**Background**

Field research stations and small farm cooperatives run pumps, chargers and electric field machines far from the grid. Diesel sets need fuel and daily visits. These buyers want a transportable solar generator that follows the sun in direction and height, and runs unattended for weeks. They have a car, two people and ordinary hand tools. We expect to sell 20 a year, at a middle price.

**Goals**

- Supply 2.4 kW at 230 V from a 24 V system, with at least 700 W of solar power and 8 kWh of nominal storage.
- Keep following the sun in winds up to 10 m/s.
- Stand open in any position in 20 m/s, without ground anchors.
- Lay the array flat within two minutes when the wind rises.
- Bear 20 kg of snow or hail on the array.
- Let two people fold the array in calm air, pushing no more than 150 N and reaching no higher than 2 m.

**Constraints**

- It travels on a single-axle box trailer that is needed for other work in between. It must get on and off without a crane.
- The trailer carries 750 kg. Its bed is 1,950 mm long, 1,156 mm wide between the sides and 445 mm above the ground. The sides rise 345 mm above the bed, and the mudguards measure 1,580 mm across.
- On the road, the load is no wider than the mudguards and no higher than 2.7 m.
- Outdoor use, IP54. Live parts may be reached only with a tool (IEC 62109-1). The outlets need 30 mA residual-current protection, and a stop button must cut the array's powered motion.
- The maker is a general metalworking firm with machining, sheet, welding and paint shops. Subcontractors cast, mould and forge, and trade suppliers sell drives and electrical equipment.

The designer's answer:

## What the wind asks

Modules of 992 x 1,644 mm give 260 W each. Two fall short of 700 W; three give 780 W. Four would be 4 m wide and catch a third more wind.

Three have an area of 5 m². At 20 m/s: 0.6 x 20² x 5 x 1.2 = 1,440 N, or 480 N a module. The tilt axis stands 1,975 mm high, so that the lower edge clears the box and its anemometer at 70 degrees of tilt. A wind from behind then pushes with 1,350 N and lifts with 490 N.

## Standing without anchors

| Choice | Result at 20 m/s | Verdict |
|---|---|---|
| Straight legs at the box's corners, 0.53 m from the middle | 3,070 N m holds against 2,930 | no margin, and the trailer cannot back between them |
| Cranked outriggers, 0.87 m at the narrowest | 5,050 against 3,100 | chosen |
| The same, with lithium batteries of about 90 kg | 3,860 against 3,100 | lighter, but dearer and less steady |
| The same, with gel batteries of 230 kg | as the second row | chosen |

The batteries are the ballast: without them, 360 of the 590 kg estimated would hold only 3,090 N m. They go in before the array goes up. Four of 12 V and 200 Ah make 24 V and 9.6 kWh.

## Getting on to the trailer

The four feet are trailer jacks with 300 mm of travel. They can lift the runners under the box 100 mm clear of the bed, and the trailer backs in with about 150 mm beside each mudguard. With the runners lowered to just above the bed, two flared guides welded to it steer them and hold them within 3 mm. The box is 1,060 mm wide, which leaves 48 mm beside its walls and 16 mm beside the hatch handles.

While two diagonal jacks carry the box, each bears up to 665 x 9.81 / 2 = 3.3 kN, 637 mm from its shaft: 2,080 N m. At a pin hole the 38.1 mm shaft then sees about 300 MPa in shear. S355 yields near 205, so the shafts are 42CrMo4, which yields near 430 when quenched and tempered. Two 16 mm pins lock each one. On the road the leg swings up 135 degrees, past its dead centre, and a peg bears it at both ends of the swing.

## Two axes that hold without power

The azimuth drive sits in the box, out of the rain, with the cables passing through its middle. A drive at the mast's head would put its weight and its seals up in the weather. For tilt, a linear actuator on a long lever replaces a second slewing drive.

| Axis | Needs | Has |
|---|---|---|
| Azimuth, 120 degrees each way | 1,440 N acting 0.7 m off centre: 1,010 N m to hold at 20 m/s, 490 to drive at 14 | 44 N m x 37 x 0.4 = 650, rated 640, driving; 9,200 holding |
| Azimuth bearing | 1,440 N x (1.52 + 0.41) m = 2,780 N m | 5,000 N m |
| Tilt, 0 to 70 degrees | 1,440 N x 0.41 m, plus 100 for weight = 700 N m | 6,000 N x 146 mm, rated 850, at the worst end |
| Tilt bearings | 1,010 N m over 131 mm, plus half of 8.4 kN = 12 kN on one | 25 mm pin, bent by 12 kN x 17 mm: 133 MPa, against about 200 at yield |

Both gears lock themselves, so neither axis has a brake. The mast is 88.9 x 5 mm drawn tube. Even with no help from the deck bush it sees about 120 MPa through its foot screw holes with the wind 0.41 m off centre, against 355 at yield. Its foot is faced and bored after welding, so that it stands true on the drive.

Three switches and a steel stop keep the cables from winding up. They cross the seams and the tilt joint along the axes, where they only twist.

## Folding three modules into one

Open, the array is 3 m wide, so both wings fold over the centre. The left hinge axis lies 5 mm above the glass and the right one 62 mm, which lets the right wing lie on the left. Rubber bears only on module frames.

Gas springs or motors would add parts to each wing, so these are friction hinges. At 70 degrees a 28 kg wing pulls with 28 x 9.81 x 0.34 x 0.51 = 48 N m at most. The washers give 47 to 50, which should just hold the wing where it is let go; that is to be tested. It takes (48 + 50) / 0.743 m = 132 N at its handle.

Open wings butt against the centre beams, which takes wind from the front. From behind, two catches hold each wing: 480 N x 508 mm / 85 mm / 2 = 1.4 kN each in an even wind. Off centre by 0.41 m, it can put all 2.9 kN on one and bend the wing's 12.7 mm pin to about 290 MPa, where S355 yields at 355; the weld at the pin's root has to be worked out. One shaft turns both from the lower hinge, so nobody reaches for the upper one. The left pair also hooks the folded pack together for the road.

## Pieces for twenty a year

This volume pays for no dies or moulds. Pieces are sawn, laser cut, folded or turned, then mostly welded.

| Pieces | Material | Process and what it asks |
|---|---|---|
| Box frame | S235 tube, 31.75 mm | sawn square; closed tubes get vent holes |
| Skin, lids, cabinet | S235 sheet, 1.52 mm | laser, folded on a radius of one thickness |
| Mast, collar, edge tubes | S355 drawn tube | sawn, drilled |
| Outrigger shafts | 42CrMo4 | turned, drilled; preheated for welding |
| Fork, lugs, hinge plates | S355 plate | laser; tilt bores finished in line after welding |
| Array frames | S355 tube | sawn, drilled, welded |
| Tilt pin, keeper | stainless 304 | turned and milled; laser |
| Mast bush | acetal | turned |
| Gaskets | EPDM foam, 4.5 mm | laser; distance rings stop them at 3 mm |
| Battery links, tracker board | copper; FR4 | laser and coated; etched and assembled |

Modules, jacks, slewing drive, gear motor, actuator, batteries, inverter, charge controller, switchgear and sensors are bought.

## Power and storm guard

The modules in series give 92 V to a 35 A charge controller. A 2.4 kW inverter feeds two sockets and a trailing lead through a 30 mA breaker.

A strain sensor on the mast reads the wind on the array itself and lays it flat at 14 m/s. A cup anemometer backs it up. A low battery or a failed sensor also sends the array flat. The stop button opens the contactor that feeds both motors. Without power, a hexagon key winds the array down.

## Building and servicing it

1. Weld and paint the box, then fit the wall equipment and outriggers.
2. Bolt down the drive and cabinet.
3. Lower the wired mast on to its foot, and screw it fast through the windows in the partitions beside the battery bays.
4. Load the batteries.
5. Hang the centre frame, actuator and wings; clamp on the modules.
6. Test the stop, the limits and the storm stow, then close the lids.

The rear hatch opens on to the drive and foot screws, the front one on to the cabinet. The array unplugs at the mast's head.

## Check against the brief

| Target | Verdict |
|---|---|
| 2.4 kW, 230 V, 24 V system | met by rating |
| 700 W; 8 kWh | met: 780 W; 9.6 kWh |
| Track to 10 m/s | met by torque: about 250 N m asked, 640 available; that the wind guards do not trip earlier is to be tested |
| Stand open in 20 m/s | met by calculation: 5,050 N m against 3,100, or 3,700 with the wind 0.41 m off centre; tips at 23 to 25 m/s; the welds of the wings' pins have to be worked out, and the feet's grip on soft ground is to be tested |
| Flat in two minutes | met: 400 mm at 5 mm/s = 80 s; the trip points are to be tested |
| 20 kg of snow | met: 160 N m at the array's edge when flat, where the actuator gives over 2,000 |
| Fold with 150 N, below 2 m | height met: 1.77 m at most; push to be tested: 132 N by calculation in calm air, but more if the washers' friction exceeds 0.25, and the push that hooks the pack together comes after it |
| On and off without a crane | met: 100 mm clear of the bed; the guides stay on it, 25 mm high, and the buyer is still to be asked whether that suits the trailer's other work |
| 750 kg | met so far: 590 kg estimated; the pieces as drawn come to about 665, so the first is weighed; the guides' 5 kg, the anchors, straps, springs and stronger tilt drive must fit into the other 85 |
| Road size | met: 2.45 m high, against 2.7; 1.28 m wide over the jacks' raised feet, inside the mudguards' 1.58 |
| IP54 | to be tested |
| Access, residual current, stop | met: two lock nuts on each lid, screwed hatches, 30 mA breaker, contactor |
| Weeks unattended | not shown: the charge left after dull weeks has to be worked out for the buyer's loads |
| Middle price | not costed: bought units and shop hours must be priced before release |

Weak spots, all still open (the model still lacks the ground anchors, their straps, the stronger tilt drive and the wing springs named here):

- With no anchors, safety above 20 m/s depends on the array lying flat. How much wind it stands when flat is still to be tested. If the actuator or its supply fails, the array stays up, so before release the generator needs ground anchors with straps, for every site where more than 20 m/s can blow. That need is missed so far, and anchors alone don't meet it. At 70 degrees of tilt the actuator holds 6,000 N x 146 mm = 876 N m, less 100 for weight, and the wind asks the remaining 776 at 23 m/s, about where the generator would tip. So a tilt drive that holds more has to be found, and the anchors' pull has to be worked out, as has what the tilt pin and the hinges bear in such a wind.
- The anemometer stands low, partly in the mast's wake, so its trip point is vague: set to 10 m/s, it trips at 12 to 17 at the array. Its setting has to be corrected for each heading, from readings at the array's height.
- The hinges' friction only about equals the pull of the wing's weight. Their nuts must be retightened as the washers wear, and a breeze of 8 m/s adds about 50 N at the handle. A wing that slips can hit or crush someone, so before release each needs a spring that carries part of its weight on either side of mid-swing, though that adds parts to the folded pack. That need is missed so far. If the washers' friction fell to 0.15, they might hold only 28 N m, so the spring has to carry at least 20 of the 48 at both ends of the swing; its form and its place at a hinge that turns 180 degrees have to be worked out.
- The azimuth stop is highly stressed if the drive stalls against it, and needs a stall test. Before that, the stress in its M10 screw has to be worked out: at 88 mm from the axis, the drive's peak of 900 N m pushes with 10 kN.

design.py (build123d, millimetres) builds the pieces and their assembly, and ends with product, the parts list, where each made piece names the folder of its shop programs. Its other words: bodies: what moves as one, the first standing still; joins: how the copies of a body hold; joints: a tree, each at 0 in the pose drawn; stops: copies that meet at the end of a range; loops: pins that close a linkage; couples: gears, screws, belts and cables; cables: drawn only; order: each copy with the way it comes from, and how far; show: about six seconds of the product at work; beside: lies by the product; yearly: how many are made in a year; spec: the ratings, loads, sizes and flows of such a product; drives: what moves each axis; tools: tool points with their payload. Part 1 of 5:

FILE: design.py
"""Transportable solar generator: three modules follow the sun on a mast that stands in a battery box on four jacks."""

import math
from collections import namedtuple

from build123d import *


Section = namedtuple("Section", "w h wall")  # rectangular tube, with corners of 1.5 walls
Round = namedtuple("Round", "d wall")  # round tube; wall 0 is rod
Drilled = namedtuple("Drilled", "at along d depth tapped pitch", defaults=(False, None))
Flange = namedtuple("Flange", "a b height slots", defaults=((),))  # leaves the base along a-b; slots: along, height, length, width

UP, DOWN, EAST, WEST, NORTH, SOUTH = (0, 0, 1), (0, 0, -1), (1, 0, 0), (-1, 0, 0), (0, 1, 0), (0, -1, 0)
SIDES = (-1, 1)
STANDING = (Align.CENTER, Align.CENTER, Align.MIN)
HANGING = (Align.CENTER, Align.CENTER, Align.MAX)


def grid(xs, ys):
    return [(x, y) for x in xs for y in ys]


def corners(x, y):
    return grid((-x, x), (-y, y))


def polar(r, angle):
    return r * math.cos(math.radians(angle)), r * math.sin(math.radians(angle))


def through(points, d, t, tapped=False):
    """Holes down through a plate of thickness t that lies on z = 0."""
    return [Drilled((x, y, t), DOWN, d, t, tapped) for x, y in points]


def radial(d_tube, angle, z, d, depth, tapped=False, pitch=None):
    """A hole from the outside of a round piece toward its axis."""
    return Drilled((*polar(d_tube / 2, angle), z), (*polar(-1, angle), 0), d, depth, tapped, pitch)


def vent(section, z):
    """The hole that lets the air out of a tube which welds close."""
    return Drilled((section.w / 2, 0, z), WEST, VENT_D, section.wall)


# ---------------------------------------------------------------- stock and standards
SKIN, PLATE, LEAF, DISC, SLAB, THICK = 1.52, 3.04, 4.76, 6.35, 9.53, 12.7  # sheet and plate
GASKET, SQUEEZED = 4.5, 3  # closed-cell EPDM foam, free and fitted; distance rings stop it there
SMALL_RING, LARGE_RING, RING_GRIP = (12, 8), (18, 10), 0.5  # distance rings, outside and bore; the gasket grips them
WASHERS = {6: (12, 6.4, 1.6), 8: (16, 8.4, 1.6), 10: (20, 10.5, 2)}  # ISO 7089
WIDE_WASHER = (24, 8.4, 2)  # ISO 7093
LOCK_WASHERS = {6: (11.8, 2.5, 1.6), 8: (14.8, 3, 2)}  # DIN 127 B: outside, width, thickness
WELD_NUTS = {6: (11, 5), 8: (14, 6.5), 10: (17, 8)}  # DIN 929: across flats, height
CLINCH_HOLE = 6.4  # for an M5 clinch nut
VENT_D = 4
PITCH = {3: 0.5, 4: 0.7, 5: 0.8, 6: 1, 8: 1.25, 10: 1.5, 12: 1.75}
CLEAR = {3: 3.4, 4: 4.5, 5: 5.5, 6: 6.6, 8: 9, 10: 11, 12: 13.5}
HEXAGON = {5: 8, 6: 10, 8: 13, 10: 16, 12: 18, 16: 20, 20: 24}  # across flats
TAPPING_D, TAPPING_PILOT = 4.2, 3.2
GRIP_BY = 0.03  # soft plugs and seals are this much tighter than their seats
GLAND_D, GLAND_PITCH = 16, 1.5  # EN 62444, M16 x 1.5

# ---------------------------------------------------------------- pose
AZIMUTH, TILT = -10, 50
AZIMUTH_REACH, TILT_MOST = 120, 70

# ---------------------------------------------------------------- box
BOX_L, BOX_W, BOX_H, BOX_Z = 1660, 1060, 465, 360
ROOF_Z, MID_Z = BOX_Z + BOX_H, BOX_Z + BOX_H / 2
IN_X, IN_Y, WALL_H = BOX_L / 2 - SKIN, BOX_W / 2 - SKIN, BOX_H - 2 * SKIN
FRAME = Section(31.75, 31.75, 2)
BEARER = Section(FRAME.w, FRAME.h, 3.2)
BULKHEAD_X = 190  # the two frames beside the mast
END_X, EDGE_Y = IN_X - FRAME.w / 2, IN_Y - FRAME.w / 2
RAIL_ZS = (MID_Z - (WALL_H - FRAME.h) / 2, MID_Z + (WALL_H - FRAME.h) / 2)
SILL_Z = RAIL_ZS[0] + FRAME.h / 2
LONG_RAIL_L, CROSS_RAIL_L, POST_L = 2 * IN_X, 2 * EDGE_Y - FRAME.w, WALL_H - 2 * FRAME.h
BEARER_L, BEARER_Y = END_X - BULKHEAD_X - FRAME.w, 170
BAY_X = 518  # middle of each battery bay and of its lid
WALL_SCREW_XS = (150, 255, 450, 645)
PLINTH_H = 20  # a strip under each long wall; their welded seam lies on the bottom rail
RUNNER, RUNNER_L, RUNNER_Y = Section(25.4, 25.4, 2), 1650, 330  # under the floor: they steer the box between the trailer's guides, and it stands on them there
SKIN_SCREWS = [*grid([150], (0, 55, 110)), (500, 15), (710, 140)]  # right of the hatch, from the front wall's middle
TOP_RAIL_HOLES = [Drilled((FRAME.w / 2, 0, IN_X + x), WEST, TAPPING_PILOT, FRAME.wall) for x in WALL_SCREW_XS]
CROSS_RAIL_HOLES, POST_HOLES = [vent(FRAME, CROSS_RAIL_L / 2)], [vent(FRAME, POST_L / 2)]
BEARER_HOLES = [Drilled((BEARER.w / 2, 0, BAY_X - BULKHEAD_X - FRAME.w / 2), WEST, CLEAR[8], BEARER.wall)]
STUB, STUB_L, STUB_INSET = Round(38.1, 2), 95, 25
REST_PIN, REST_PIN_L, REST_PIN_AT = Round(15.875, 0), 130, corners(400, 455)
PIN_FOOT = 54  # spreads a knock on the pin over the roof
DRAINS, DRAIN_D = grid((-BAY_X, 0, BAY_X), (-470, 470)), 8
CABLE_SLOT = (280, 30)  # in partitions and cabinet
PARTITION_L, PARTITION_H, PARTITION_WINDOW = 1040, 397, 130
PARTITION_SLOTS = [(-330, 170), (-330, -166), (330, 110)]  # y and height over the middle
SERVICE_WINDOW, SERVICE_WINDOW_AT = (330, 180, 30), (300, -70)  # lets the air through, and the azimuth motor out; no cable passes it
MAINS_WAY, WAY_GROMMET = (478, -178), (20, 15, 25, 2)  # the 230 V cable's own way through each partition; its grommet's seat, bore, flange and flange thickness

HATCH_W, HATCH_H, HATCH_CUT = 264, 430, 70  # outside of the rim
RIM_W, DOOR_HANDLE_Z, DOOR_HANDLE_SUNK = 26, 10, 8  # the handle's legs stand so far through the door, which leaves 19 for the fingers
RIM_SCREWS = grid((-(HATCH_W - RIM_W) / 2, (HATCH_W - RIM_W) / 2), (-110, 0, 110))
DOOR_STUDS = [(0, s * (HATCH_H - RIM_W) / 2) for s in SIDES]
GRILLE, GRILLE_T, GRILLE_AT = 150, 14, (-690, -108)
GRILLE_SCREWS, FAN_SCREWS = corners(68, 68), corners(52.5, 52.5)
FLAT_SEAL, FLAT_SEAL_FITTED = 1.5, 1.2  # under sockets and main switch
FAN, FAN_T, FAN_BORE = 120, 25, 116
STOP_AT, RESET_AT, SELECTOR_AT, BUTTON_HOLE = (30, 130), (95, 130), (150, 130), 22.3  # on the left end wall; IEC 60947-5-1
BREAKER_AT, BREAKER_SCREWS, BREAKER_FRAME = (-420, -10), corners(26, 36), (66, 90)  # the sockets' breaker stands through that wall, under a flap
SOCKET_AT, SOCKET_HOLE, SOCKET_SCREWS = [(-80, 110), (-170, 110)], 48, corners(26, 26)
LEAD_END, LEAD_SOCKET_D = (-1750, 350), 52
LEAD_AT, EARTH_AT, END_HANDLE_AT = (-260, 165), (-330, -120), (200, 50)
EARTH_LUG_T, EARTH_LUG_L, EARTH_BARREL = 1.6, 24, 5.6
SWITCH_AT, SWITCH_HOLE, SWITCH_SCREWS = (-280, 110), 52, corners(28, 28)  # main switch in the rear wall

# ---------------------------------------------------------------- lids and deck
COAMING = Section(19.05, 38.1, 1.5)
LID_OPENING = (534, 812)
COAMING_LONG_L, COAMING_SHORT_L = LID_OPENING[1] + 2 * COAMING.w, LID_OPENING[0]
COAMING_SHORT_HOLES = [vent(COAMING, COAMING_SHORT_L / 2)]
LID_L, LID_W, LID_H = 582, 860, 30
LID_Z = ROOF_Z + COAMING.h + SQUEEZED + SKIN  # top face
COAMING_X, COAMING_Y = ((side + COAMING.w) / 2 for side in LID_OPENING)
LID_STUDS = grid((-220, 0, 220), (-COAMING_Y, COAMING_Y)) + grid((-COAMING_X, COAMING_X), [0])
LID_HOLE = 8  # leaves 1 all round a stud; the studs are shot last, through a template with the lid's pattern
LOCKED_STUDS = [LID_STUDS[1], LID_STUDS[5]]  # the rear corners take lock nuts, so that a lid opens only with a spanner (IEC 62109-1)
HANDLE, HANDLE_SPAN, HANDLE_H, HANDLE_R = Round(7.938, 0), 96, 33, 17
LID_HANDLES, WELD_PLAY = corners(190, 285), 0.25  # rods stand in holes that are so much wider, and are plug welded
HANDLE_LEGS = (-HANDLE_SPAN / 2, HANDLE_SPAN / 2)
HOOD_L, HOOD_W, HOOD_H, HOOD_CUT, HOOD_X = 450, 600, 16, 110, 400
HOOD_POST, HOOD_POST_L, HOOD_POSTS = Round(12.7, 0), 93, corners(130, 170)
STACK, STACK_L = Round(152.4, 2), 40  # air outlet under the hood
OUTLET_SLOTS = [(-48, 70), (-24, 120), (0, 136), (24, 120), (48, 70)]  # y and length
GRAB_RAIL, GRAB_RAIL_L, GRAB_RAIL_X, GRAB_RAIL_Y = Round(22.225, 1.5), 645, 75, -365
RAIL_POST_L, RAIL_POST_XS = 17, (260, 620)
DECK_L, DECK_W, DECK_OPENING = 420, 860, (344, 800)
DECK_Z = ROOF_Z + SQUEEZED  # underside
DECK_STUDS = grid((-BULKHEAD_X, BULKHEAD_X), (-415, -210, 0, 210, 415)) + grid([0], (-415, 415))
STUD_L, STUD_FLANGE = {6: 16, 8: 20}, {6: 7.5, 8: 9}  # ISO 13918 PT
DECK_HOLE = 11  # lets the deck centre itself on the mast before its nuts are tightened
ANTENNA_AT, LEVEL_AT, WIND_AT = (0, 190), (0, 265), (0, 340)  # on the deck, behind the mast
WIND_POST, WIND_POST_L = Round(22.225, 3.9), 270  # holds the cups above the collar and the actuator's motor, and under the array's lowest edge
WIND_POST_HOLES = [Drilled((0, 0, WIND_POST_L), DOWN, GLAND_D, 15, True, GLAND_PITCH)]
CUP_D, CUP_R, CUP_Z = 36, 40, 68

# ---------------------------------------------------------------- outriggers and jacks
# With the wind of 20 m/s a jack bears 2700 N, and twists its shaft with 1700 N m.
EDGE_TUBE, EDGE_TUBE_X, EDGE_TUBE_Y = Round(50.8, 5.9), 132, 504  # seamless drawn tube, EN 10305-1, ordered by its bore: 39 within 0.2
SHAFT_Z, TUBE_END_X = ROOF_Z + EDGE_TUBE.d / 2, BOX_L / 2 + DISC
EDGE_TUBE_L = TUBE_END_X - EDGE_TUBE_X
LEG_PIN_D, LEG_PIN_HOLE, LEG_PIN_BACK, LEG_PIN_SLANT = 16, 16.5, 28, 28  # two pins, which go in from over the lid
LEG_PIN_GRIP, LEG_PIN_PULL = 52, 65  # detent pins, and how far they are drawn to let go
TUBE_FLANGE_D, DISC_D, DISC_GAP, PULLED_OUT = 127, 136, 12, 70
LEG_PIN_PITCH = PULLED_OUT / 2
FLANGE_TAIL = 160  # leads the twist into the end wall
ARM = Section(50.8, 38.1, 4)  # w lies in the plane in which it is bent
SHAFT, SHAFT_L, SHAFT_CHAMFER = Round(38.1, 0), 298, 2
SHAFT_IN = SHAFT_L - 2 * DISC - ARM.h - DISC_GAP  # in the tube, when pushed home
NECK_D, NECK_AT, NECK_L = 30, 9, PULLED_OUT + 6  # an M6 bolt in the tube ends the shaft's travel
# For the road an outrigger is pushed home and swung up past its dead centre, where it stays over its own half of the roof.
STOWED, STOW_PIN_BACK = 135, 190  # one of its pins then goes through the tube's third hole and the shaft's neck
SHAFT_HOLES = [*[radial(SHAFT.d, 0, SHAFT_IN - LEG_PIN_BACK - k * LEG_PIN_PITCH, LEG_PIN_HOLE, SHAFT.d) for k in range(4)],
               radial(NECK_D, 180 - STOWED, SHAFT_IN - STOW_PIN_BACK, LEG_PIN_HOLE, NECK_D)]
PEG, PEG_L, PEG_X, PEG_R, PEG_PLAY = Round(19.05, 0), 140, 790, 47, 0.4  # runs in the discs' slots, and bears the leg at both ends of its swing, so that the pins slide freely
PEG_ANGLE = 180 + math.degrees(math.asin((EDGE_TUBE.d - PEG.d) / 2 / PEG_R))  # from the arm; the peg lies on the roof
LASHING_EYE, LASHING_EYE_AT = 22, polar(45, 45)  # in each tube flange, for the straps to the trailer
KEEP_BOLT_AT = EDGE_TUBE_L - SHAFT_IN + NECK_AT + NECK_L - 3
LEG_PINS_AT = [EDGE_TUBE_L - LEG_PIN_BACK - k * LEG_PIN_PITCH for k in range(2)]
EDGE_TUBE_HOLES = [*[radial(EDGE_TUBE.d, 0, z, LEG_PIN_HOLE, EDGE_TUBE.d) for z in (*LEG_PINS_AT, EDGE_TUBE_L - STOW_PIN_BACK)],
                   radial(EDGE_TUBE.d, 0, KEEP_BOLT_AT, 6, EDGE_TUBE.wall + 1, True)]
ARM_REACH, CLAMP_Z, TOE_L = 465, 365, 125
ARM_L, LEG_L = ARM_REACH - SHAFT.d / 2, SHAFT_Z - CLAMP_Z
TOE_HOLES = [Drilled((-ARM.w / 2, 0, TOE_L / 2), EAST, VENT_D, ARM.wall)]
CLAMP_L, CLAMP_H, CLAMP_T, CLAMP_BOLTS, CLAMP_OFF = 120, 66, 6, corners(45, 20), 34
CLAMP_PLATE_HOLES = through(CLAMP_BOLTS, 10, THICK, True)
JACK_D, JACK_BORE, JACK_LEG_D, JACK_FOOT_D = 48, 43, 42.4, 130
JACK_BOTTOM, JACK_TOP, JACK_CAP, JACK_NUT = 110, 535, 12, 30
JACK_UP, JACK_DOWN, JACK_LEAD = 90, 210, 4  # travel from where it stands
JACK_SCREW_D, JACK_STEM_D, JACK_THRUST = 18, 15, (28, 9)  # Tr18 x 4 on a 51102 bearing
JACK_COLLAR_Z = JACK_TOP - JACK_CAP - JACK_THRUST[1] - 6
CRANK_R, CRANK_Z, CRANK_GRIP = 105, 565, 78

# ---------------------------------------------------------------- azimuth drive
PEDESTAL_L, PEDESTAL_YS, CABLE_BORE = 2 * BULKHEAD_X + FRAME.w - 12, (-180, 150), 56
SLEW_Z, SLEW_H, SLEW_D, SLEW_FOOT = SILL_Z + THICK, 80, 196, 12
SLEW_BOLTS = [(x, s * y) for x, y in ((-110, 60), (0, 118), (150, 60)) for s in SIDES]
RING_D, RING_TOP, RING_BOLTS = 148, 94, [polar(60, 60 * k) for k in range(6)]
PEDESTAL_BORE, HOUSING_PILOT, RING_PILOT = 76, (75.6, 5), (73.95, 3)  # the drive's two centring collars: diameter, height
FOOT_T, FOOT_REGISTER = 12, (74, 3.5)  # the foot is faced and bored after welding, true to its spigot
RACE_R, BALL_D = 49, 12
WORM_X, WORM_Z, WORM_D, WORM_RATIO, BARREL_D, BARREL_L = 92, 45, 35, 37, 68, 210
MOTOR_D, MOTOR_GEAR_L, MOTOR_L, MOTOR_FLANGE, MOTOR_SHAFT, MOTOR_SCREWS = 56, 85, 115, 64, 14, corners(25, 25)
SWITCH_RING_D, SWITCH_RING_BORE, SWITCH_RING_R, SWITCH_TAB_R, SWITCH_TAB_W = 204, 154, 88, 118, 36
SENSOR_ANGLES = [90 + k * (AZIMUTH_REACH + 10) for k in (0, 1, -1)]  # home, and the two limits: the flag trips them 3.5 degrees past the range
SENSOR_D, SENSOR_H, SENSOR_FACE_R, SENSOR_L = 12, 22, 107, 45
SWITCH_RING_SCREWS, STOP_POST_AT = [polar(SWITCH_RING_R, a) for a in SENSOR_ANGLES], (0, -SWITCH_RING_R)
STOP_SLEEVE_D, STOP_SLEEVE_L = 19, 24
FLAG_R, FLAG_W = 105, 24
FOOT_Z = SLEW_Z + RING_TOP

# ---------------------------------------------------------------- mast
MAST, TILT_Z = Round(88.9, 5), 1975  # seamless drawn tube, EN 10305-1: outside and bore within 0.4
SPIGOT_D, SPIGOT_L, SPIGOT_SHOULDER, SPIGOT_PILOT, SPIGOT_BORE = 78.4, 110, 15, (70, 8), 57
MAST_Z = FOOT_Z + FOOT_T + SPIGOT_SHOULDER
FOOT_SCREWS, FOOT_HOLE = grid((0, 180), (35, 85)), 10.5  # angle, and height over the mast's end
SPIGOT_HOLES = [radial(SPIGOT_D, a, SPIGOT_SHOULDER + z, 10, 12, True) for a, z in FOOT_SCREWS]
HEAD_L, HEAD_W, HEAD_BOLTS, EAR_RISE = 160, 140, corners(32, 54), 65
HEAD_Z = TILT_Z - EAR_RISE - SLAB
MAST_CAP_Z = HEAD_Z - THICK
MAST_L = MAST_CAP_Z - MAST_Z
COLLAR, COLLAR_Z, COLLAR_L = Round(101.6, 5.6), 853, 235  # drawn tube like the mast
COLLAR_RING_BORE = MAST.d + 0.4  # the ring on the collar is welded all round to collar and mast: it bears the actuator's thrust and keeps the rain out
COLLAR_SCREWS = [(-30, 50), (-30, 80), (-30, 222), (150, 135)]  # angle, and height over the collar's end; their tips bear on the mast and take up the play below the weld
COLLAR_HOLES = [radial(COLLAR.d, a, z, CLEAR[10], COLLAR.wall + 1) for a, z in COLLAR_SCREWS]
MAST_GLAND = (-35, 1135)  # angle, and height over the ground
# A strain sensor on the mast's back reads the wind's load on the array itself, from whichever side it blows.
STRAIN_SENSOR, STRAIN_AT, STRAIN_SCREWS, STRAIN_GLAND = (80, 26, 10), (90, 1270), (-30, 30), (90, 1160)
# The array unplugs at the mast's head. No two of the plugs are of one size, so that each fits only its own socket.
MAST_SOCKETS = {"Array": (180, 1840), "Sensor": (0, 1790), "Sun": (0, 1740)}  # angle and height; "Sensor" takes the inclinometer
SOCKET_THREADS = {"Array": (20, 20), "Sensor": (GLAND_D, 12), "Sun": (GLAND_D, 8)}  # in the mast, and for the plug
SOCKET_TAIL, PLUG_L, CORE_PITCH = 8, 50, 6  # a mast socket inside its seat, and with its plug outside; the array's three cores
MAST_HOLES = [
    *[radial(MAST.d, a, z, FOOT_HOLE, MAST.wall + 2) for a, z in FOOT_SCREWS],
    *[radial(MAST.d, a, z - MAST_Z, GLAND_D, MAST.wall + 2, True, GLAND_PITCH) for a, z in (MAST_GLAND, STRAIN_GLAND)],
    *[radial(MAST.d, a, z - MAST_Z, SOCKET_THREADS[kind][0], MAST.wall + 2, True, GLAND_PITCH) for kind, (a, z) in MAST_SOCKETS.items()],
    *[radial(MAST.d, STRAIN_AT[0], STRAIN_AT[1] + z - MAST_Z, 6, MAST.wall + 1, True) for z in STRAIN_SCREWS],
]
SKIRT_D, SKIRT_TOP_D, SKIRT_H, SKIRT_HEM, SKIRT_Z = 126, 106, 30, 6, 834
SKIRT_BORE, SKIRT_ROOM, SKIRT_ROOM_H = COLLAR.d + 0.2, 116, 9  # the room takes the bush's neck and the seal, and tapers above them
BUSH_BORE, BUSH_D, BUSH_FLANGE_D, BUSH_FLANGE_T, BUSH_RISE = 90.5, 110, 170, 24, 12  # the neck's top is the counterface of the V-ring V-90A
BUSH_SEAL_D, BUSH_SEAL_CORD, BUSH_SEAL_ROOM, BUSH_THREAD = 160, 3, 2.4, 15  # O-ring in a rebate, outside the blind holes
BUSH_SCREWS = [polar(70, 45 + 90 * k) for k in range(4)]
BUSH_HOLES = [Drilled((x, y, 0), DOWN, 6, BUSH_THREAD, True) for x, y in BUSH_SCREWS]
MAST_CAP_HOLES = through(HEAD_BOLTS, 10, THICK, True)

# ---------------------------------------------------------------- tilt axis
EAR_T, EAR_W, EAR_R, EAR_X, EAR_SHOULDER = 15.88, 90, 30, 58, 40
PIN_D, PIN_PLAY, PIN_L, PIN_CHAMFER = 25, 0.06, 196, 1.5
TILT_BUSH = (32, 20, 39, 3.5)  # outside, length, flange, flange thickness
LUG_X, LUG_FOOT, LUG_TOP, LUG_BELOW = 78, 36, 75, 32
KEEPER_W, KEEPER_L, KEEPER_BITE, KEEPER_SCREWS = 26, 54, 4, [(23, -17), (23, 17)]
KEEPER_SLOT, KEEPER_SLOT_Z = 5.2, PIN_L / 2 + LUG_X + SLAB
LUG_HOLES, LUG_BORE, EAR_BORE = through(KEEPER_SCREWS, 6, SLAB, True), through([(0, 0)], PIN_D, SLAB), through([(0, 0)], TILT_BUSH[0], EAR_T)
FOOT_PIN_Y, FOOT_PIN_Z, EYE_R, EYE_HOLE = -105, 935, 15, 12.2  # the actuator's lower eye
ACTUATOR_CLOSED, ACTUATOR_STROKE, ACTUATOR_ROD, ACTUATOR_TUBE, ACTUATOR_LUG, ACTUATOR_SLOT = 678, 400, 28, 42, 30, 10
ACTUATOR_GEAR, ACTUATOR_GEAR_Z, ACTUATOR_MOTOR = (120, 56, 48), 18, (46, 90, 64)  # motor: diameter, length, offset
ACTUATOR_SEAM, HAND_KEY = 34, 6  # the seam of the gear case's lid; a hexagon key under the case winds the array flat without power

# ---------------------------------------------------------------- array: x across, y up the slope, z toward the sun
MODULE_W, MODULE_L, MODULE_T, MODULE_LIP, MODULE_FLANGE, SEAM = 992, 1644, 36, 11, 24, 24
CELL, CELL_GAP, CELLS, BUSBAR = 155, 3.5, (6, 10), 1.5
MODULE_PITCH, SEAM_X = MODULE_W + SEAM, (MODULE_W + SEAM) / 2
BEAM, WING_BEAM, RAIL = Section(38.1, 38.1, 3), Section(19.05, 38.1, 2), Section(25.4, 25.4, 2)
BEAM_Y, BEAM_Z, RAIL_X, MODULE_BOLT_Y = 385, 36, 235, 793  # BEAM_Z: the beams' underside
RAIL_Z, BEAM_MID_Z = BEAM_Z + BEAM.h, BEAM_Z + BEAM.h / 2
MODULE_WALL = 2
MODULE_Z = RAIL_Z + RAIL.h
GLASS_Z = MODULE_Z + MODULE_T
BEAM_L, SPINE_L, WING_BEAM_L = 2 * SEAM_X, 2 * BEAM_Y - BEAM.w, SEAM_X + RAIL_X + RAIL.w / 2
SPINE_X = LUG_X + SLAB + BEAM.w / 2
INCLINOMETER_Y, INCLINOMETER_SCREWS = 170, (-24, 24)
SPINE_HOLES = [Drilled((BEAM.w / 2, 0, SPINE_L / 2 + INCLINOMETER_Y + y), WEST, 3, BEAM.wall, True) for y in INCLINOMETER_SCREWS]
HEAD_WAY = 14  # the screw's head passes the rail's rear wall and bears on the front one
RAIL_HOLES = [Drilled((-RAIL.w / 2, 0, MODULE_L / 2 + s * MODULE_BOLT_Y), EAST, d, depth) for s in SIDES for d, depth in ((CLEAR[8], RAIL.w), (HEAD_WAY, RAIL.wall))]
# Folded, the pack is clamped along its right edge in one column at each beam: centre beam, rest, module frame, wing buffer, left frame, rest,
# left beam, pack buffer, right frame, rest, right beam. A second pack buffer lies under each road hook. The rubber bears only on frames, and the glass stays 14 clear of steel.
BUFFER, PACK_BUFFER, PACK_SQUEEZE = (10, 80, 10), (20, 16.8, 10, 15), 1  # a strip; a foot's two diameters, its height and its stud's
PACK_BUFFER_IN, EDGE_REST_L = 21, 16  # from the seam; the rests are offcuts of rail
LONG_BEAM_L = MODULE_PITCH - PACK_BUFFER_IN + PACK_BUFFER[0] / 2  # the left wing's beams reach its free edge
PACK_BUFFER_XS, PACK_GAP = (PACK_BUFFER_IN, MODULE_PITCH - PACK_BUFFER_IN), WELD_NUTS[6][1] + PACK_BUFFER[2] - PACK_SQUEEZE
HINGE_RISE = {-1: BUFFER[2] / 2, 1: (BUFFER[2] + GLASS_Z - BEAM_Z + PACK_GAP) / 2}  # over the glass: the right wing folds on to the left one
# At 70 degrees and 20 m/s the right wing's lower hinge bears up to 250 N along its axis and 910 N across it: 140 MPa in the forks' necks and 170 in the leaves'.
HINGE_NECK, HINGE_EYE_D, HINGE_HOLE, HINGE_INSET, NECK_FILLET = 16, 20, 8.3, 3, 8
FORK_T, HINGE_LEAF_T, HINGE_SPACER = THICK, 7.94, Round(12.7, 2)  # the spacer is welded between the leaves' eyes, and bears the bolt's clamp
# The hinges are friction hinges. Four conical washers press each with 6.6 kN on two dry bronze washers: 50 N m a wing at a friction of 0.25,
# against 46 N m of its weight at 70 degrees. A wing stays wherever it is let go, in still air; its lock nuts take up the wear.
HINGE_BOLT_L, FRICTION_WASHER = 90, (HINGE_EYE_D, 8.4, 1.6)  # nominal thickness: each pair is picked from 1.0 to 2.2, in steps of 0.1, to fill its welded fork within 0.1
CONE_WASHER, CONE_FITTED, CONE_COUNT = (18, 8.4, 2), 2.4, 4  # DIN 6796, 2.6 high when free
FORK_BACK, LEAF_L, HINGE_GUSSET = 75, 85, 22
ORDER_MARKS, MARK_DEPTH = {-1: [-58], 1: [-52, -65]}, 4  # one notch in the forks of the wing that folds first, two in the other's
# Behind each seam one shaft turns a catch at both hinges. It is worked and locked at the lower hinge, 1.55 m above the ground at 70 degrees.
# A wind of 20 m/s from behind pulls on each catch with 1350 N: 130 MPa in the wing's pin, and 110 in the catch's finger.
LOCK_AT, LOCK_BORE, LOCK_SECTOR, LOCK_TAIL = (-10, 16), 16.5, 51, 32  # the shaft's place, from the seam; the fork's radius about it, and its reach inward
LOCK_STUB, LOCK_STUB_L, LOCK_TUBE, LOCK_PLAY = Round(15.875, 0), 108, Round(19.05, 1.5), 0.25  # the drawn tube slips over the stubs, which run greased in the forks
CATCH_T, CATCH_GAP, CATCH_HUB, CATCH_HEEL = 7.94, 1.5, 17, -45  # the heel's flank runs from the hub at this angle
CATCH_FINGER, CATCH_OVER, CATCH_PLAY, CATCH_LEVER = 12, 10, 0.4, 150  # the finger's width, and its degrees past the pin
FORK_OUTSIDE = BEAM.w / 2 + FORK_T
CATCH_OUTSIDE, LOCK_TUBE_L = FORK_OUTSIDE + CATCH_GAP + CATCH_T, 2 * (BEAM_Y - FORK_OUTSIDE - LOCK_PLAY)
SPRING_PIN_D, SPRING_PIN_L, SPRING_PIN_IN = 5, 20, 15  # ISO 8752; from the stub's inner end
SPRING_PIN_Y = BEAM_Y + CATCH_OUTSIDE - LOCK_STUB_L + SPRING_PIN_IN
LOCK_STUB_HOLES = [radial(LOCK_STUB.d, 0, SPRING_PIN_IN, SPRING_PIN_D, LOCK_STUB.d)]
LOCK_TUBE_HOLES = [radial(LOCK_TUBE.d, 0, LOCK_TUBE_L / 2 + s * SPRING_PIN_Y, SPRING_PIN_D, LOCK_TUBE.d) for s in SIDES]
WING_PIN, WING_PIN_X, WING_PIN_L, WING_PIN_HOLE = Round(12.7, 0), 38, 61, 13  # welded through beam and leaves
WING_BEAM_HOLES = [Drilled((WING_BEAM.w / 2, 0, WING_PIN_X), WEST, WING_PIN_HOLE, WING_BEAM.w)]
LONG_BEAM_HOLES = WING_BEAM_HOLES + [Drilled((0, WING_BEAM.h / 2, x), SOUTH, CLEAR[6], WING_BEAM.wall) for x in PACK_BUFFER_XS]
WING_HANDLE_Y = -620  # at 70 degrees it is 1.4 m above the ground, and swings the wing with 130 N at most
# The left shaft's catches are also the road hooks: with both wings folded it turns on, and they ramp over the right module's edge.
HOOK_SHANK, HOOK_NOSE, HOOK_SEAT, HOOK_TIP, HOOK_RAMP = (22, 46), 24, 20, 42, 6
LOCK_OPEN, HOOK_SWING = -30, 90  # from where the wing is locked
LOCK_STATIONS = {-1: (LOCK_OPEN, 0, HOOK_SWING), 1: (LOCK_OPEN, 0)}
INDEX_R, INDEX_ANGLE, INDEX_HOLE, INDEX_GAP = 38, -25, 10.5, 0.8  # a sprung plunger in the lower catch drops into the fork at each station
PLUNGER_D, PLUNGER_PITCH, PLUNGER_THREAD, PLUNGER_HEXAGON, PLUNGER_NUT = 16, 1.5, 26, (19, 8), (24, 8)
PLUNGER_PIN, PLUNGER_TRAVEL, PLUNGER_KNOB = 10, 8, (31, 29)
LOCK_STOP = tuple(Vector(LOCK_AT) + Vector(22, -CATCH_HUB - 6.5).rotate(Axis.Z, CATCH_HEEL + LOCK_OPEN))[:2]  # the head of an M8 screw, which the heel meets
BOND_STUD_X, EARTH_STUD_X = 180, -215  # earth studs on the upper beams: to both sides of each seam, and for the lead to the mast
SUN_SENSOR_Y, SUN_BRACKET_Z, SUN_BRACKET_W, SUN_SENSOR_L = -480, 83, 24, 80  # it looks out through the right seam
JUNCTION_BOX, JUNCTION_Y, LAMINATE_T = (115, 100, 20), 700, 5
CONNECTOR_X, CONNECTOR_L, CONNECTOR_PAD = 135, 100, 28  # where a module's own lead ends, from its middle
LEAD_DROP = 11  # the leads run so far behind the laminate

# ---------------------------------------------------------------- batteries and electrics
BATTERY_W, BATTERY_L, BATTERY_H, BATTERY_GAP = 240, 522, 220, 20
POLE_X, POLE_Y, POLE_H = 70, 225, 10
TRAY_L, TRAY_W, TRAY_H = 2 * BATTERY_W + BATTERY_GAP + 8, BATTERY_L + 8, 25
BATTERY_Z, BATTERY_X = SILL_Z + SKIN, (BATTERY_W + BATTERY_GAP) / 2
POLE_Z = BATTERY_Z + BATTERY_H + POLE_H
CLAMP_BAR_L, TIE_ROD_L = 400, 270
CLAMP_BAR_HOLES = [Drilled((RAIL.w / 2, 0, CLAMP_BAR_L / 2), WEST, CLEAR[8], RAIL.w)]
LINK_SPAN, LINK_W = 2 * (BATTERY_X - POLE_X), 26
INVERTER, INVERTER_AT, INVERTER_SCREWS = (420, 230, 115), (-570, 65), corners(110, 68)
CHARGER, CHARGER_AT, CHARGER_SCREWS = (130, 186, 70), (-370, 20), corners(50, 75)
CABINET_W, CABINET_H, CABINET_D, CABINET_Z, COVER_D, COVER_PLAY = 320, 320, 60, 595, 18, 0.3
CABINET_Y, TERMINAL_H, CABINET_EARTH = PEDESTAL_YS[0] + 2, 27, (-102, -60)
PILLARS = [(-62, -90), (83, 135)]  # carry the cover, where a key reaches them through the hatch
BRACKET_X, BRACKET_W, BRACKET_T, BRACKET_FOOT, BRACKET_H, BRACKET_BOLT, BRACKET_SCREW_YS = 142, 30, LEAF, 42, 270, 27, (-110, 50)
PEDESTAL_HOLES = [*through(SLEW_BOLTS, 10, THICK, True), *through([(s * BRACKET_X, CABINET_Y + BRACKET_BOLT) for s in SIDES], 8, THICK, True)]
DIN_RAIL, DIN_RAIL_AT, DIN_RAIL_SCREWS = (260, 35, 7.5), (-20, 85), (-122, 122)  # EN 60715 top-hat rail
DIN_UNIT, DIN_WINDOW = (36, 84, 44), 47  # two modules of DIN 43880, to the shoulder; the opening for its 45 mm front
DIN_XS = {name: -120 + k * DIN_UNIT[0] for k, name in enumerate(("Array breaker", "Charge breaker", "Control breaker", "Modem", "Contactor"))}
BOARD_L, BOARD_W, BOARD_T, BOARD_R, BOARD_AT, BOARD_RISE = 140, 100, 1.6, 3, (62, -72), 12
BOARD_SCREWS, BOARD_HOLE, STANDOFF_D, BOARD_LAMP = corners(64, 44), 3.2, 4.2, (35.5, -22)
LOWER_PLUGS = {"tilt motor": -48, "azimuth motor": -30, "inclinometer": -18, "sun": -7.5, "strain": 5.5, "encoder": 20, "home": 32, "west limit": 43, "east limit": 54}
UPPER_PLUGS = {"supply": -48, "motor supply": -30, "coil": -15, "modem": -1, "anemometer": 11, "fan": 31.5, "panel": 47.5}

# ---------------------------------------------------------------- trailer: x from the tail to the coupling
TRAILER_AT, TRAILER_YAW = (1508, 28, 0), -5
BED_L, BED_W, BED_Z, BED_FLOOR_Z, BED_TOP, BOARD_THICK = 1950, 1200, 385, 445, 790, 22  # the box's walls pass the sides with 48 to spare, and its hatch handles with 16
# The box is jacked just clear of the bed. Two guides, flared at the tail, catch its runners from 50 aside and hold them within 3, there and on the road.
GUIDE_Y, GUIDE_X, GUIDE_L, HORN_L, HORN_FLARE = RUNNER_Y + RUNNER.w + 3, 330, 1570, 310, 10
CREASE_ZS, CREASE_DEPTH, BUTTON_XS, BUTTON_Z = (535, 665), 16, (122, 337, 755, 1158, 1525, 1820), 605
AXLE_X, TYRE_D, TYRE_W, RIM_D, WHEEL_Y = 958, 548, 155, 356, BED_W / 2 + 98  # 155/70 R13 C
GUARD_TOP, GUARD_L, GUARD_W = 605, 660, 190
PROP_X, PROP_TOP, JOCKEY_X, JOCKEY_D, DRAWBAR_L, DRAWBAR_Z, SPARE_Y, SPARE_Z = 200, 660, 2410, 200, 2790, 355, 45, 660
JOCKEY_TOP, OVERRUN_L, OVERRUN_H, BELLOWS_L, BELLOWS_D = 570, 340, 56, 120, 85
BRAKE_X, BRAKE_Y, BRAKE_TOP, BRAKE_GRIP = 2530, -45, 620, (30, 150, 20)  # the handbrake's grip: diameter, length, lean


# ================================================================ features that many pieces share
def profile(section):
    """The section of a tube or rod."""
    with BuildSketch() as sketch:
        if isinstance(section, Round):
            Circle(section.d / 2)
            if section.wall:
                Circle(section.d / 2 - section.wall, mode=Mode.SUBTRACT)
        else:
            RectangleRounded(section.w, section.h, 1.5 * section.wall)
            RectangleRounded(section.w - 2 * section.wall, section.h - 2 * section.wall, 0.5 * section.wall, mode=Mode.SUBTRACT)
    return sketch.sketch


def drill(holes):
    """Cuts the holes into the part that is being built."""
    for hole in holes:
        with Locations(Plane(hole.at, z_dir=hole.along)):
            Cylinder(hole.d / 2, hole.depth, align=STANDING, mode=Mode.SUBTRACT)


def pierce(points, d, about=(0, 0)):
    """Cuts round holes into the sketch that is being drawn."""
    with Locations(*[(about[0] + x, about[1] + y) for x, y in points]):
        Circle(d / 2, mode=Mode.SUBTRACT)


def sawn(section, length, holes=()):
    """A square-cut length of stock along z."""
    with BuildPart() as length_of_stock:
        extrude(profile(section), amount=length)
        drill(holes)
    return length_of_stock.part


def mitred(length, start, end, holes=(), section=ARM):
    """A length of tube along z, with its ends cut at these angles."""
    with BuildPart() as tube:
        extrude(Pos(0, 0, -section.w) * profile(section), amount=length + 2 * section.w)
        split(bisect_by=Plane((0, 0, 0), z_dir=(-math.tan(math.radians(start)), 0, 1)), keep=Keep.TOP)
        split(bisect_by=Plane((0, 0, length), z_dir=(-math.tan(math.radians(end)), 0, 1)), keep=Keep.BOTTOM)
        drill(holes)
    return tube.part


def turned(outline):
    """A piece of revolution about z, from its (radius, z) outline."""
    with BuildPart() as piece:
        with BuildSketch(Plane.XZ):
            Polygon(*outline, align=None)
        revolve(axis=Axis.Z)
    return piece.part


def hatch_outline(inset):
    """The corners of the eight-sided hatch, so far inside the rim's outer edge."""
    x, y, cut = HATCH_W / 2 - inset, HATCH_H / 2 - inset, HATCH_CUT - inset * (2 - math.sqrt(2))
    return [(x, cut - y), (x, y - cut), (x - cut, y), (cut - x, y), (-x, y - cut), (-x, cut - y), (cut - x, -y), (x - cut, -y)]


def setback(t):
    """From a flange's outer face to its root: thickness, bend radius and relief are t each."""
    return 3 * t


def pan(outline, height, slots=None):
    """The flanges of a sheet pan with this anticlockwise outside; slots by the number of the side."""
    points, roots = [Vector(p) for p in outline], []
    for before, corner, after in zip(points[-1:] + points, points, points[1:] + points[:1]):
        n1, n2 = ((q - p).normalized().cross(Vector(UP)) for p, q in ((before, corner), (corner, after)))
        roots.append(tuple(corner - (n1 + n2) * (setback(SKIN) / (1 + n1.dot(n2))))[:2])
    return [Flange(a, b, height, (slots or {}).get(k, ())) for k, (a, b) in enumerate(zip(roots, roots[1:] + roots[:1]))]


def oblong(length, width):
    return [(-length / 2, -width / 2), (length / 2, -width / 2), (length / 2, width / 2), (-length / 2, width / 2)]


def fold(flanges, t):
    """Adds flanges, bent up square on a radius of t, to the base of the part that is being built."""
    sections, slots = [], []
    for a, b, height, cuts in flanges:
        a, b = Vector(a), Vector(b)
        along = (b - a).normalized()
        out = along.cross(Vector(UP))
        with BuildSketch(Plane(b, x_dir=out, z_dir=-along), mode=Mode.PRIVATE) as section:
            with BuildLine():
                Polyline((t, t), (0, t), (0, 0), (t, 0))
                RadiusArc((t, 0), (3 * t, 2 * t), -2 * t)
                Polyline((3 * t, 2 * t), (3 * t, height), (2 * t, height), (2 * t, 2 * t))
                RadiusArc((2 * t, 2 * t), (t, t), t)
            make_face()
        extrude(section.sketch, amount=(b - a).length, dir=-along)
        for s, z, length, width in cuts:
            with BuildSketch(Plane((a + b) / 2 + out * 2 * t, x_dir=along, z_dir=out), mode=Mode.PRIVATE) as cut:
                with Locations((s, z)):
                    SlotOverall(length, width) if length > width else Circle(width / 2)
            extrude(cut.sketch, amount=t, dir=out, mode=Mode.SUBTRACT)


# ================================================================ box
def make_long_rail():
    return sawn(FRAME, LONG_RAIL_L)


def make_front_top_rail():
    return sawn(FRAME, LONG_RAIL_L, TOP_RAIL_HOLES)


def make_cross_rail():
    return sawn(FRAME, CROSS_RAIL_L, CROSS_RAIL_HOLES)


def make_post():
    return sawn(FRAME, POST_L, POST_HOLES)


def make_bearer():
    return sawn(BEARER, BEARER_L, BEARER_HOLES)


def make_floor():
    with BuildPart() as floor:
        with BuildSketch():
            Rectangle(BOX_L, BOX_W)
            pierce(DRAINS, DRAIN_D)
        extrude(amount=SKIN)
    return floor.part


def make_runner():
    return sawn(RUNNER, RUNNER_L)


def make_plinth_strip():
    with BuildPart() as strip:
        with BuildSketch():
            Rectangle(BOX_L, PLINTH_H)
        extrude(amount=SKIN)
    return strip.part


def make_roof():
    with BuildPart() as roof:
        with BuildSketch():
            Rectangle(BOX_L, BOX_W)
            RectangleRounded(*DECK_OPENING, 10, mode=Mode.SUBTRACT)
            with Locations((-BAY_X, 0), (BAY_X, 0)):
                RectangleRounded(*LID_OPENING, 2, mode=Mode.SUBTRACT)
            pierce(DECK_STUDS, STUD_FLANGE[8] + WELD_PLAY)  # the studs are welded tight in these; all but two stand on the cross rails below
        extrude(amount=SKIN)
    return roof.part


def make_front_wall():
    with BuildPart() as wall:
        with BuildSketch():
            with Locations((0, PLINTH_H / 2)):
                Rectangle(BOX_L, WALL_H - PLINTH_H)
            Polygon(*hatch_outline(RIM_W), align=None, mode=Mode.SUBTRACT)
            pierce(RIM_SCREWS, CLINCH_HOLE)
            pierce([GRILLE_AT], FAN_BORE)
            pierce(FAN_SCREWS, CLEAR[4], GRILLE_AT)
            pierce(GRILLE_SCREWS, TAPPING_PILOT, GRILLE_AT)
            pierce(SKIN_SCREWS, TAPPING_PILOT)
            pierce(grid(WALL_SCREW_XS, [RAIL_ZS[1] - MID_Z]), CLEAR[4])
        extrude(amount=SKIN)
    return wall.part


def make_rear_wall():
    with BuildPart() as wall:
        with BuildSketch():
            with Locations((0, PLINTH_H / 2)):
                Rectangle(BOX_L, WALL_H - PLINTH_H)
            Polygon(*hatch_outline(RIM_W), align=None, mode=Mode.SUBTRACT)  # a second hatch, for the azimuth drive and the mast's foot
            pierce(RIM_SCREWS, CLINCH_HOLE)
            pierce([SWITCH_AT], SWITCH_HOLE)
            pierce(SWITCH_SCREWS, CLEAR[5], SWITCH_AT)
            pierce(INVERTER_SCREWS, CLEAR[6], INVERTER_AT)
        extrude(amount=SKIN)
    return wall.part


def make_socket_wall():
    with BuildPart() as wall:
        with BuildSketch():
            Rectangle(2 * IN_Y, WALL_H)
            pierce([STOP_AT, RESET_AT, SELECTOR_AT], BUTTON_HOLE)
            with Locations(BREAKER_AT):
                RectangleRounded(DIN_UNIT[0] + 2, DIN_WINDOW, 1, mode=Mode.SUBTRACT)
            pierce(BREAKER_SCREWS, CLEAR[4], BREAKER_AT)
            pierce(SOCKET_AT, SOCKET_HOLE)
            for socket in SOCKET_AT:
                pierce(SOCKET_SCREWS, TAPPING_PILOT, socket)
            pierce([LEAD_AT], GLAND_D + 0.2)
            pierce([EARTH_AT], CLEAR[6])
            pierce(grid([0], HANDLE_LEGS), HANDLE.d + WELD_PLAY, END_HANDLE_AT)
        extrude(amount=SKIN)
    return wall.part


def make_end_wall():
    with BuildPart() as wall:
        with BuildSketch():
            Rectangle(2 * IN_Y, WALL_H)
        extrude(amount=SKIN)
    return wall.part


def make_partition():
    with BuildPart() as partition:
        with BuildSketch():
            Rectangle(PARTITION_L, PARTITION_H)
            Circle(PARTITION_WINDOW / 2, mode=Mode.SUBTRACT)  # gives the key its way to the mast's foot screws
            with Locations(*PARTITION_SLOTS):
                SlotOverall(*CABLE_SLOT, mode=Mode.SUBTRACT)
            with Locations(SERVICE_WINDOW_AT):
                RectangleRounded(*SERVICE_WINDOW, mode=Mode.SUBTRACT)
            pierce(CHARGER_SCREWS, CLEAR[5], CHARGER_AT)
            pierce([MAINS_WAY], WAY_GROMMET[0])
        extrude(amount=SKIN)
    return partition.part


def make_pedestal():
    with BuildPart() as pedestal:
        with BuildSketch():
            with Locations((0, sum(PEDESTAL_YS) / 2)):
                RectangleRounded(PEDESTAL_L, PEDESTAL_YS[1] - PEDESTAL_YS[0], 8)
            Circle(PEDESTAL_BORE / 2, mode=Mode.SUBTRACT)
        extrude(amount=THICK)
        drill(PEDESTAL_HOLES)
    return pedestal.part


TRAY_FLANGES = pan(oblong(TRAY_L, TRAY_W), TRAY_H)


def make_battery_tray():
    with BuildPart() as tray:
        with BuildSketch():
            Polygon(*[f.a for f in TRAY_FLANGES], align=None)
            pierce([(0, -BEARER_Y), (0, BEARER_Y)], 26)
        extrude(amount=SKIN)
        fold(TRAY_FLANGES, SKIN)
    return tray.part


def make_clamp_bar():
    return sawn(RAIL, CLAMP_BAR_L, CLAMP_BAR_HOLES)


def make_battery_link():
    with BuildPart() as link:
        with BuildSketch():
            SlotCenterToCenter(LINK_SPAN, LINK_W)
            pierce([(-LINK_SPAN / 2, 0), (LINK_SPAN / 2, 0)], CLEAR[8])
        extrude(amount=PLATE)
    return link.part


def make_corner_stub():
    return sawn(STUB, STUB_L)


def make_rest_pin():
    return sawn(REST_PIN, REST_PIN_L)


def make_pin_foot():
    with BuildPart() as foot:
        with BuildSketch():
            RectangleRounded(PIN_FOOT, PIN_FOOT, 6)
            pierce([(0, 0)], REST_PIN.d + 0.4)
        extrude(amount=LEAF)
    return foot.part

def make_hatch_rim():
    with BuildPart() as rim:
        with BuildSketch():
            Polygon(*hatch_outline(0), align=None)
            Polygon(*hatch_outline(RIM_W), align=None, mode=Mode.SUBTRACT)
            pierce(RIM_SCREWS + DOOR_STUDS, CLEAR[6])
        extrude(amount=PLATE)
    return rim.part


def make_hatch_door():
    with BuildPart() as door:
        with BuildSketch():
            Polygon(*hatch_outline(0), align=None)
            pierce(RIM_SCREWS + DOOR_STUDS, CLEAR[6])
            pierce(grid([0], HANDLE_LEGS), HANDLE.d + WELD_PLAY, (0, DOOR_HANDLE_Z))
        extrude(amount=SKIN)
    return door.part


def make_hatch_gasket():
    with BuildPart() as gasket:
        with BuildSketch():
            Polygon(*hatch_outline(0), align=None)
            Polygon(*hatch_outline(RIM_W), align=None, mode=Mode.SUBTRACT)
            pierce(RIM_SCREWS + DOOR_STUDS, SMALL_RING[0] - RING_GRIP)
        extrude(amount=GASKET)
    return gasket.part


def make_handle():
    x = HANDLE_SPAN / 2
    with BuildPart() as handle:
        with BuildLine(Plane.XZ) as path:
            FilletPolyline((-x, 0), (-x, HANDLE_H), (x, HANDLE_H), (x, 0), radius=HANDLE_R)
        sweep(Pos(-x, 0) * profile(HANDLE), path.line)
    return handle.part


# ================================================================ lids and deck
def make_long_coaming():
    return sawn(COAMING, COAMING_LONG_L)


def make_short_coaming():
    return sawn(COAMING, COAMING_SHORT_L, COAMING_SHORT_HOLES)


def make_lid_gasket():
    with BuildPart() as gasket:
        with BuildSketch():
            RectangleRounded(LID_OPENING[0] + 2 * COAMING.w, COAMING_LONG_L, 2)
            RectangleRounded(*LID_OPENING, 2, mode=Mode.SUBTRACT)
            pierce(LID_STUDS, SMALL_RING[0] - RING_GRIP)
        extrude(amount=GASKET)
    return gasket.part


LID_FLANGES = pan(oblong(LID_L, LID_W), LID_H)


def make_left_lid():
    with BuildPart() as lid:
        with BuildSketch():
            Polygon(*[f.a for f in LID_FLANGES], align=None)
            pierce(LID_STUDS, LID_HOLE)
            pierce([(0, 0)], GLAND_D + 0.2)  # breather
            pierce([(x + leg, y) for x, y in LID_HANDLES for leg in HANDLE_LEGS], HANDLE.d + WELD_PLAY)
        extrude(amount=SKIN)
        fold(LID_FLANGES, SKIN)
    return lid.part


def make_right_lid():
    with BuildPart() as lid:
        with BuildSketch():
            Polygon(*[f.a for f in LID_FLANGES], align=None)
            pierce(LID_STUDS, LID_HOLE)
            pierce([(x + leg, y) for x, y in LID_HANDLES if x > 0 for leg in HANDLE_LEGS], HANDLE.d + WELD_PLAY)
            pierce(HOOD_POSTS, HOOD_POST.d + WELD_PLAY, (HOOD_X - BAY_X, 0))
            pierce(grid(RAIL_POST_XS, [-GRAB_RAIL_Y]), HOOD_POST.d + WELD_PLAY, (-BAY_X, 0))
            for y, length in OUTLET_SLOTS:
                with Locations((HOOD_X - BAY_X, y)):
                    SlotOverall(length, 10, mode=Mode.SUBTRACT)
        extrude(amount=SKIN)
        fold(LID_FLANGES, SKIN)
    return lid.part


HOOD_FLANGES = pan([(HOOD_CUT - HOOD_L / 2, -HOOD_W / 2), (HOOD_L / 2, -HOOD_W / 2), (HOOD_L / 2, HOOD_W / 2), (HOOD_CUT - HOOD_L / 2, HOOD_W / 2),
                    (-HOOD_L / 2, HOOD_W / 2 - HOOD_CUT), (-HOOD_L / 2, HOOD_CUT - HOOD_W / 2)], HOOD_H)


def make_hood():
    with BuildPart() as hood:
        with BuildSketch():
            Polygon(*[f.a for f in HOOD_FLANGES], align=None)
            pierce(HOOD_POSTS, HOOD_POST.d + WELD_PLAY)
        extrude(amount=SKIN)
        fold(HOOD_FLANGES, SKIN)
    return hood.part


def make_hood_post():
    return sawn(HOOD_POST, HOOD_POST_L)


def make_air_stack():
    return sawn(STACK, STACK_L)


def make_grab_rail():
    return sawn(GRAB_RAIL, GRAB_RAIL_L)


def make_rail_post():
    return sawn(HOOD_POST, RAIL_POST_L)


def make_deck():
    with BuildPart() as deck:
        with BuildSketch():
            RectangleRounded(DECK_L, DECK_W, 10)
            pierce([(0, 0)], BUSH_D + 0.5)
            pierce(BUSH_SCREWS, CLEAR[6])
            pierce(DECK_STUDS, DECK_HOLE)
            pierce([WIND_AT], WIND_POST.d + WELD_PLAY)
            pierce([ANTENNA_AT], GLAND_D + 0.2)
        extrude(amount=PLATE)
    return deck.part


def make_wind_post():
    return sawn(WIND_POST, WIND_POST_L, WIND_POST_HOLES)


def make_deck_gasket():
    with BuildPart() as gasket:
        with BuildSketch():
            RectangleRounded(DECK_L, DECK_W, 10)
            RectangleRounded(*DECK_OPENING, 10, mode=Mode.SUBTRACT)
            pierce(DECK_STUDS, LARGE_RING[0] - RING_GRIP)
        extrude(amount=GASKET)
    return gasket.part


# ================================================================ outriggers
def make_edge_tube():
    return sawn(EDGE_TUBE, EDGE_TUBE_L, EDGE_TUBE_HOLES)


def make_tube_flange():
    """x outward, y up; its tail lies on the end wall."""
    side, roof = BOX_W / 2 - EDGE_TUBE_Y - 6, -EDGE_TUBE.d / 2 - 6
    with BuildPart() as flange:
        with BuildSketch():
            Circle(TUBE_FLANGE_D / 2)
            Polygon((side, roof), (side - FLANGE_TAIL, roof), (side - FLANGE_TAIL, roof - 20), (side - 20, roof - FLANGE_TAIL), (side, roof - FLANGE_TAIL), align=None)
            pierce([(0, 0)], EDGE_TUBE.d + 0.4)
            pierce([polar(PEG_R, PEG_ANGLE)], PEG.d + WELD_PLAY)
            pierce([LASHING_EYE_AT], LASHING_EYE)
        extrude(amount=DISC)
    return flange.part


def make_stop_peg():
    return sawn(PEG, PEG_L)


SHAFT_OUTLINE = [(0, 0), (SHAFT.d / 2 - SHAFT_CHAMFER, 0), (SHAFT.d / 2, SHAFT_CHAMFER), (SHAFT.d / 2, NECK_AT), (NECK_D / 2, NECK_AT),
                 (NECK_D / 2, NECK_AT + NECK_L), (SHAFT.d / 2, NECK_AT + NECK_L), (SHAFT.d / 2, SHAFT_L), (0, SHAFT_L)]


def make_outrigger_shaft():
    with BuildPart() as shaft:
        add(turned(SHAFT_OUTLINE))
        drill(SHAFT_HOLES)
    return shaft.part


def make_mirrored_outrigger_shaft():
    with BuildPart() as shaft:
        mirror(make_outrigger_shaft(), about=Plane.XZ)
    return shaft.part


def make_arm_disc():
    """x along the arm, y up."""
    with BuildPart() as disc:
        with BuildSketch():
            Circle(DISC_D / 2)
            pierce([(0, 0)], SHAFT.d + 0.4)
            SlotArc(CenterArc((0, 0), PEG_R, PEG_ANGLE - STOWED, STOWED), PEG.d + PEG_PLAY, mode=Mode.SUBTRACT)
        extrude(amount=DISC)
    return disc.part


ARM_MITRES, LEG_MITRES, TOE_MITRES = (0, 45), (-45, -45), (45, 0)


def make_arm():
    return mitred(ARM_L, *ARM_MITRES)


def make_leg():
    return mitred(LEG_L, *LEG_MITRES)


def make_toe():
    return mitred(TOE_L, *TOE_MITRES, TOE_HOLES)


def make_clamp_plate():
    with BuildPart() as plate:
        with BuildSketch():
            RectangleRounded(CLAMP_L, CLAMP_H + 4, 6)
        extrude(amount=THICK)
        drill(CLAMP_PLATE_HOLES)
    return plate.part


# ================================================================ azimuth joint and mast
SWITCH_TABS = [Flange(*[tuple(Vector(SWITCH_TAB_R, s * SWITCH_TAB_W / 2).rotate(Axis.Z, angle))[:2] for s in SIDES], SENSOR_H + 15, [(0, SENSOR_H, 12.2, 12.2)]) for angle in SENSOR_ANGLES]


def make_switch_ring():
    with BuildPart() as ring:
        with BuildSketch():
            Circle(SWITCH_RING_D / 2)
            with Locations(*[Location(polar(SWITCH_TAB_R / 2, angle), angle) for angle in SENSOR_ANGLES]):
                Rectangle(SWITCH_TAB_R, SWITCH_TAB_W)
            pierce([(0, 0)], SWITCH_RING_BORE)
            pierce(SWITCH_RING_SCREWS, CLEAR[6])
            pierce([STOP_POST_AT], CLEAR[10])
        extrude(amount=PLATE)
        fold(SWITCH_TABS, PLATE)
    return ring.part


STOP_SLEEVE_OUTLINE = [(CLEAR[10] / 2, 0), (STOP_SLEEVE_D / 2, 0), (STOP_SLEEVE_D / 2, STOP_SLEEVE_L - 1), (STOP_SLEEVE_D / 2 - 1, STOP_SLEEVE_L), (CLEAR[10] / 2, STOP_SLEEVE_L)]


def make_stop_sleeve():
    return turned(STOP_SLEEVE_OUTLINE)


def make_foot_flange():
    with BuildPart() as flange:
        with BuildSketch():
            Circle(RING_D / 2)
            with Locations((0, FLAG_R / 2)):
                RectangleRounded(FLAG_W, FLAG_R, 3)  # flag for the three switches and the stop
            pierce([(0, 0)], SPIGOT_PILOT[0] + 0.4)
            pierce(RING_BOLTS, CLEAR[10])
        extrude(amount=FOOT_T)
        drill(FOOT_BORE)  # H8, for the slewing ring's collar
    return flange.part


FOOT_BORE = [Drilled((0, 0, 0), UP, *FOOT_REGISTER)]


SPIGOT_TOP = SPIGOT_SHOULDER + SPIGOT_L
SPIGOT_OUTLINE = [(SPIGOT_BORE / 2, -SPIGOT_PILOT[1]), (SPIGOT_PILOT[0] / 2 - 1, -SPIGOT_PILOT[1]), (SPIGOT_PILOT[0] / 2, 1 - SPIGOT_PILOT[1]), (SPIGOT_PILOT[0] / 2, 0),
                  (MAST.d / 2, 0), (MAST.d / 2, SPIGOT_SHOULDER), (SPIGOT_D / 2, SPIGOT_SHOULDER), (SPIGOT_D / 2, SPIGOT_TOP - 6), (SPIGOT_D / 2 - 3, SPIGOT_TOP), (SPIGOT_BORE / 2, SPIGOT_TOP)]


def make_foot_spigot():
    with BuildPart() as spigot:
        add(turned(SPIGOT_OUTLINE))
        drill(SPIGOT_HOLES)
    return spigot.part


def make_mast():
    return sawn(MAST, MAST_L, MAST_HOLES)


def make_collar():
    return sawn(COLLAR, COLLAR_L, COLLAR_HOLES)


def make_collar_ring():
    with BuildPart() as piece:
        with BuildSketch():
            Circle(COLLAR.d / 2)
            pierce([(0, 0)], COLLAR_RING_BORE)
        extrude(amount=LEAF)
    return piece.part


SKIRT_STEP = COLLAR_Z - SKIRT_Z
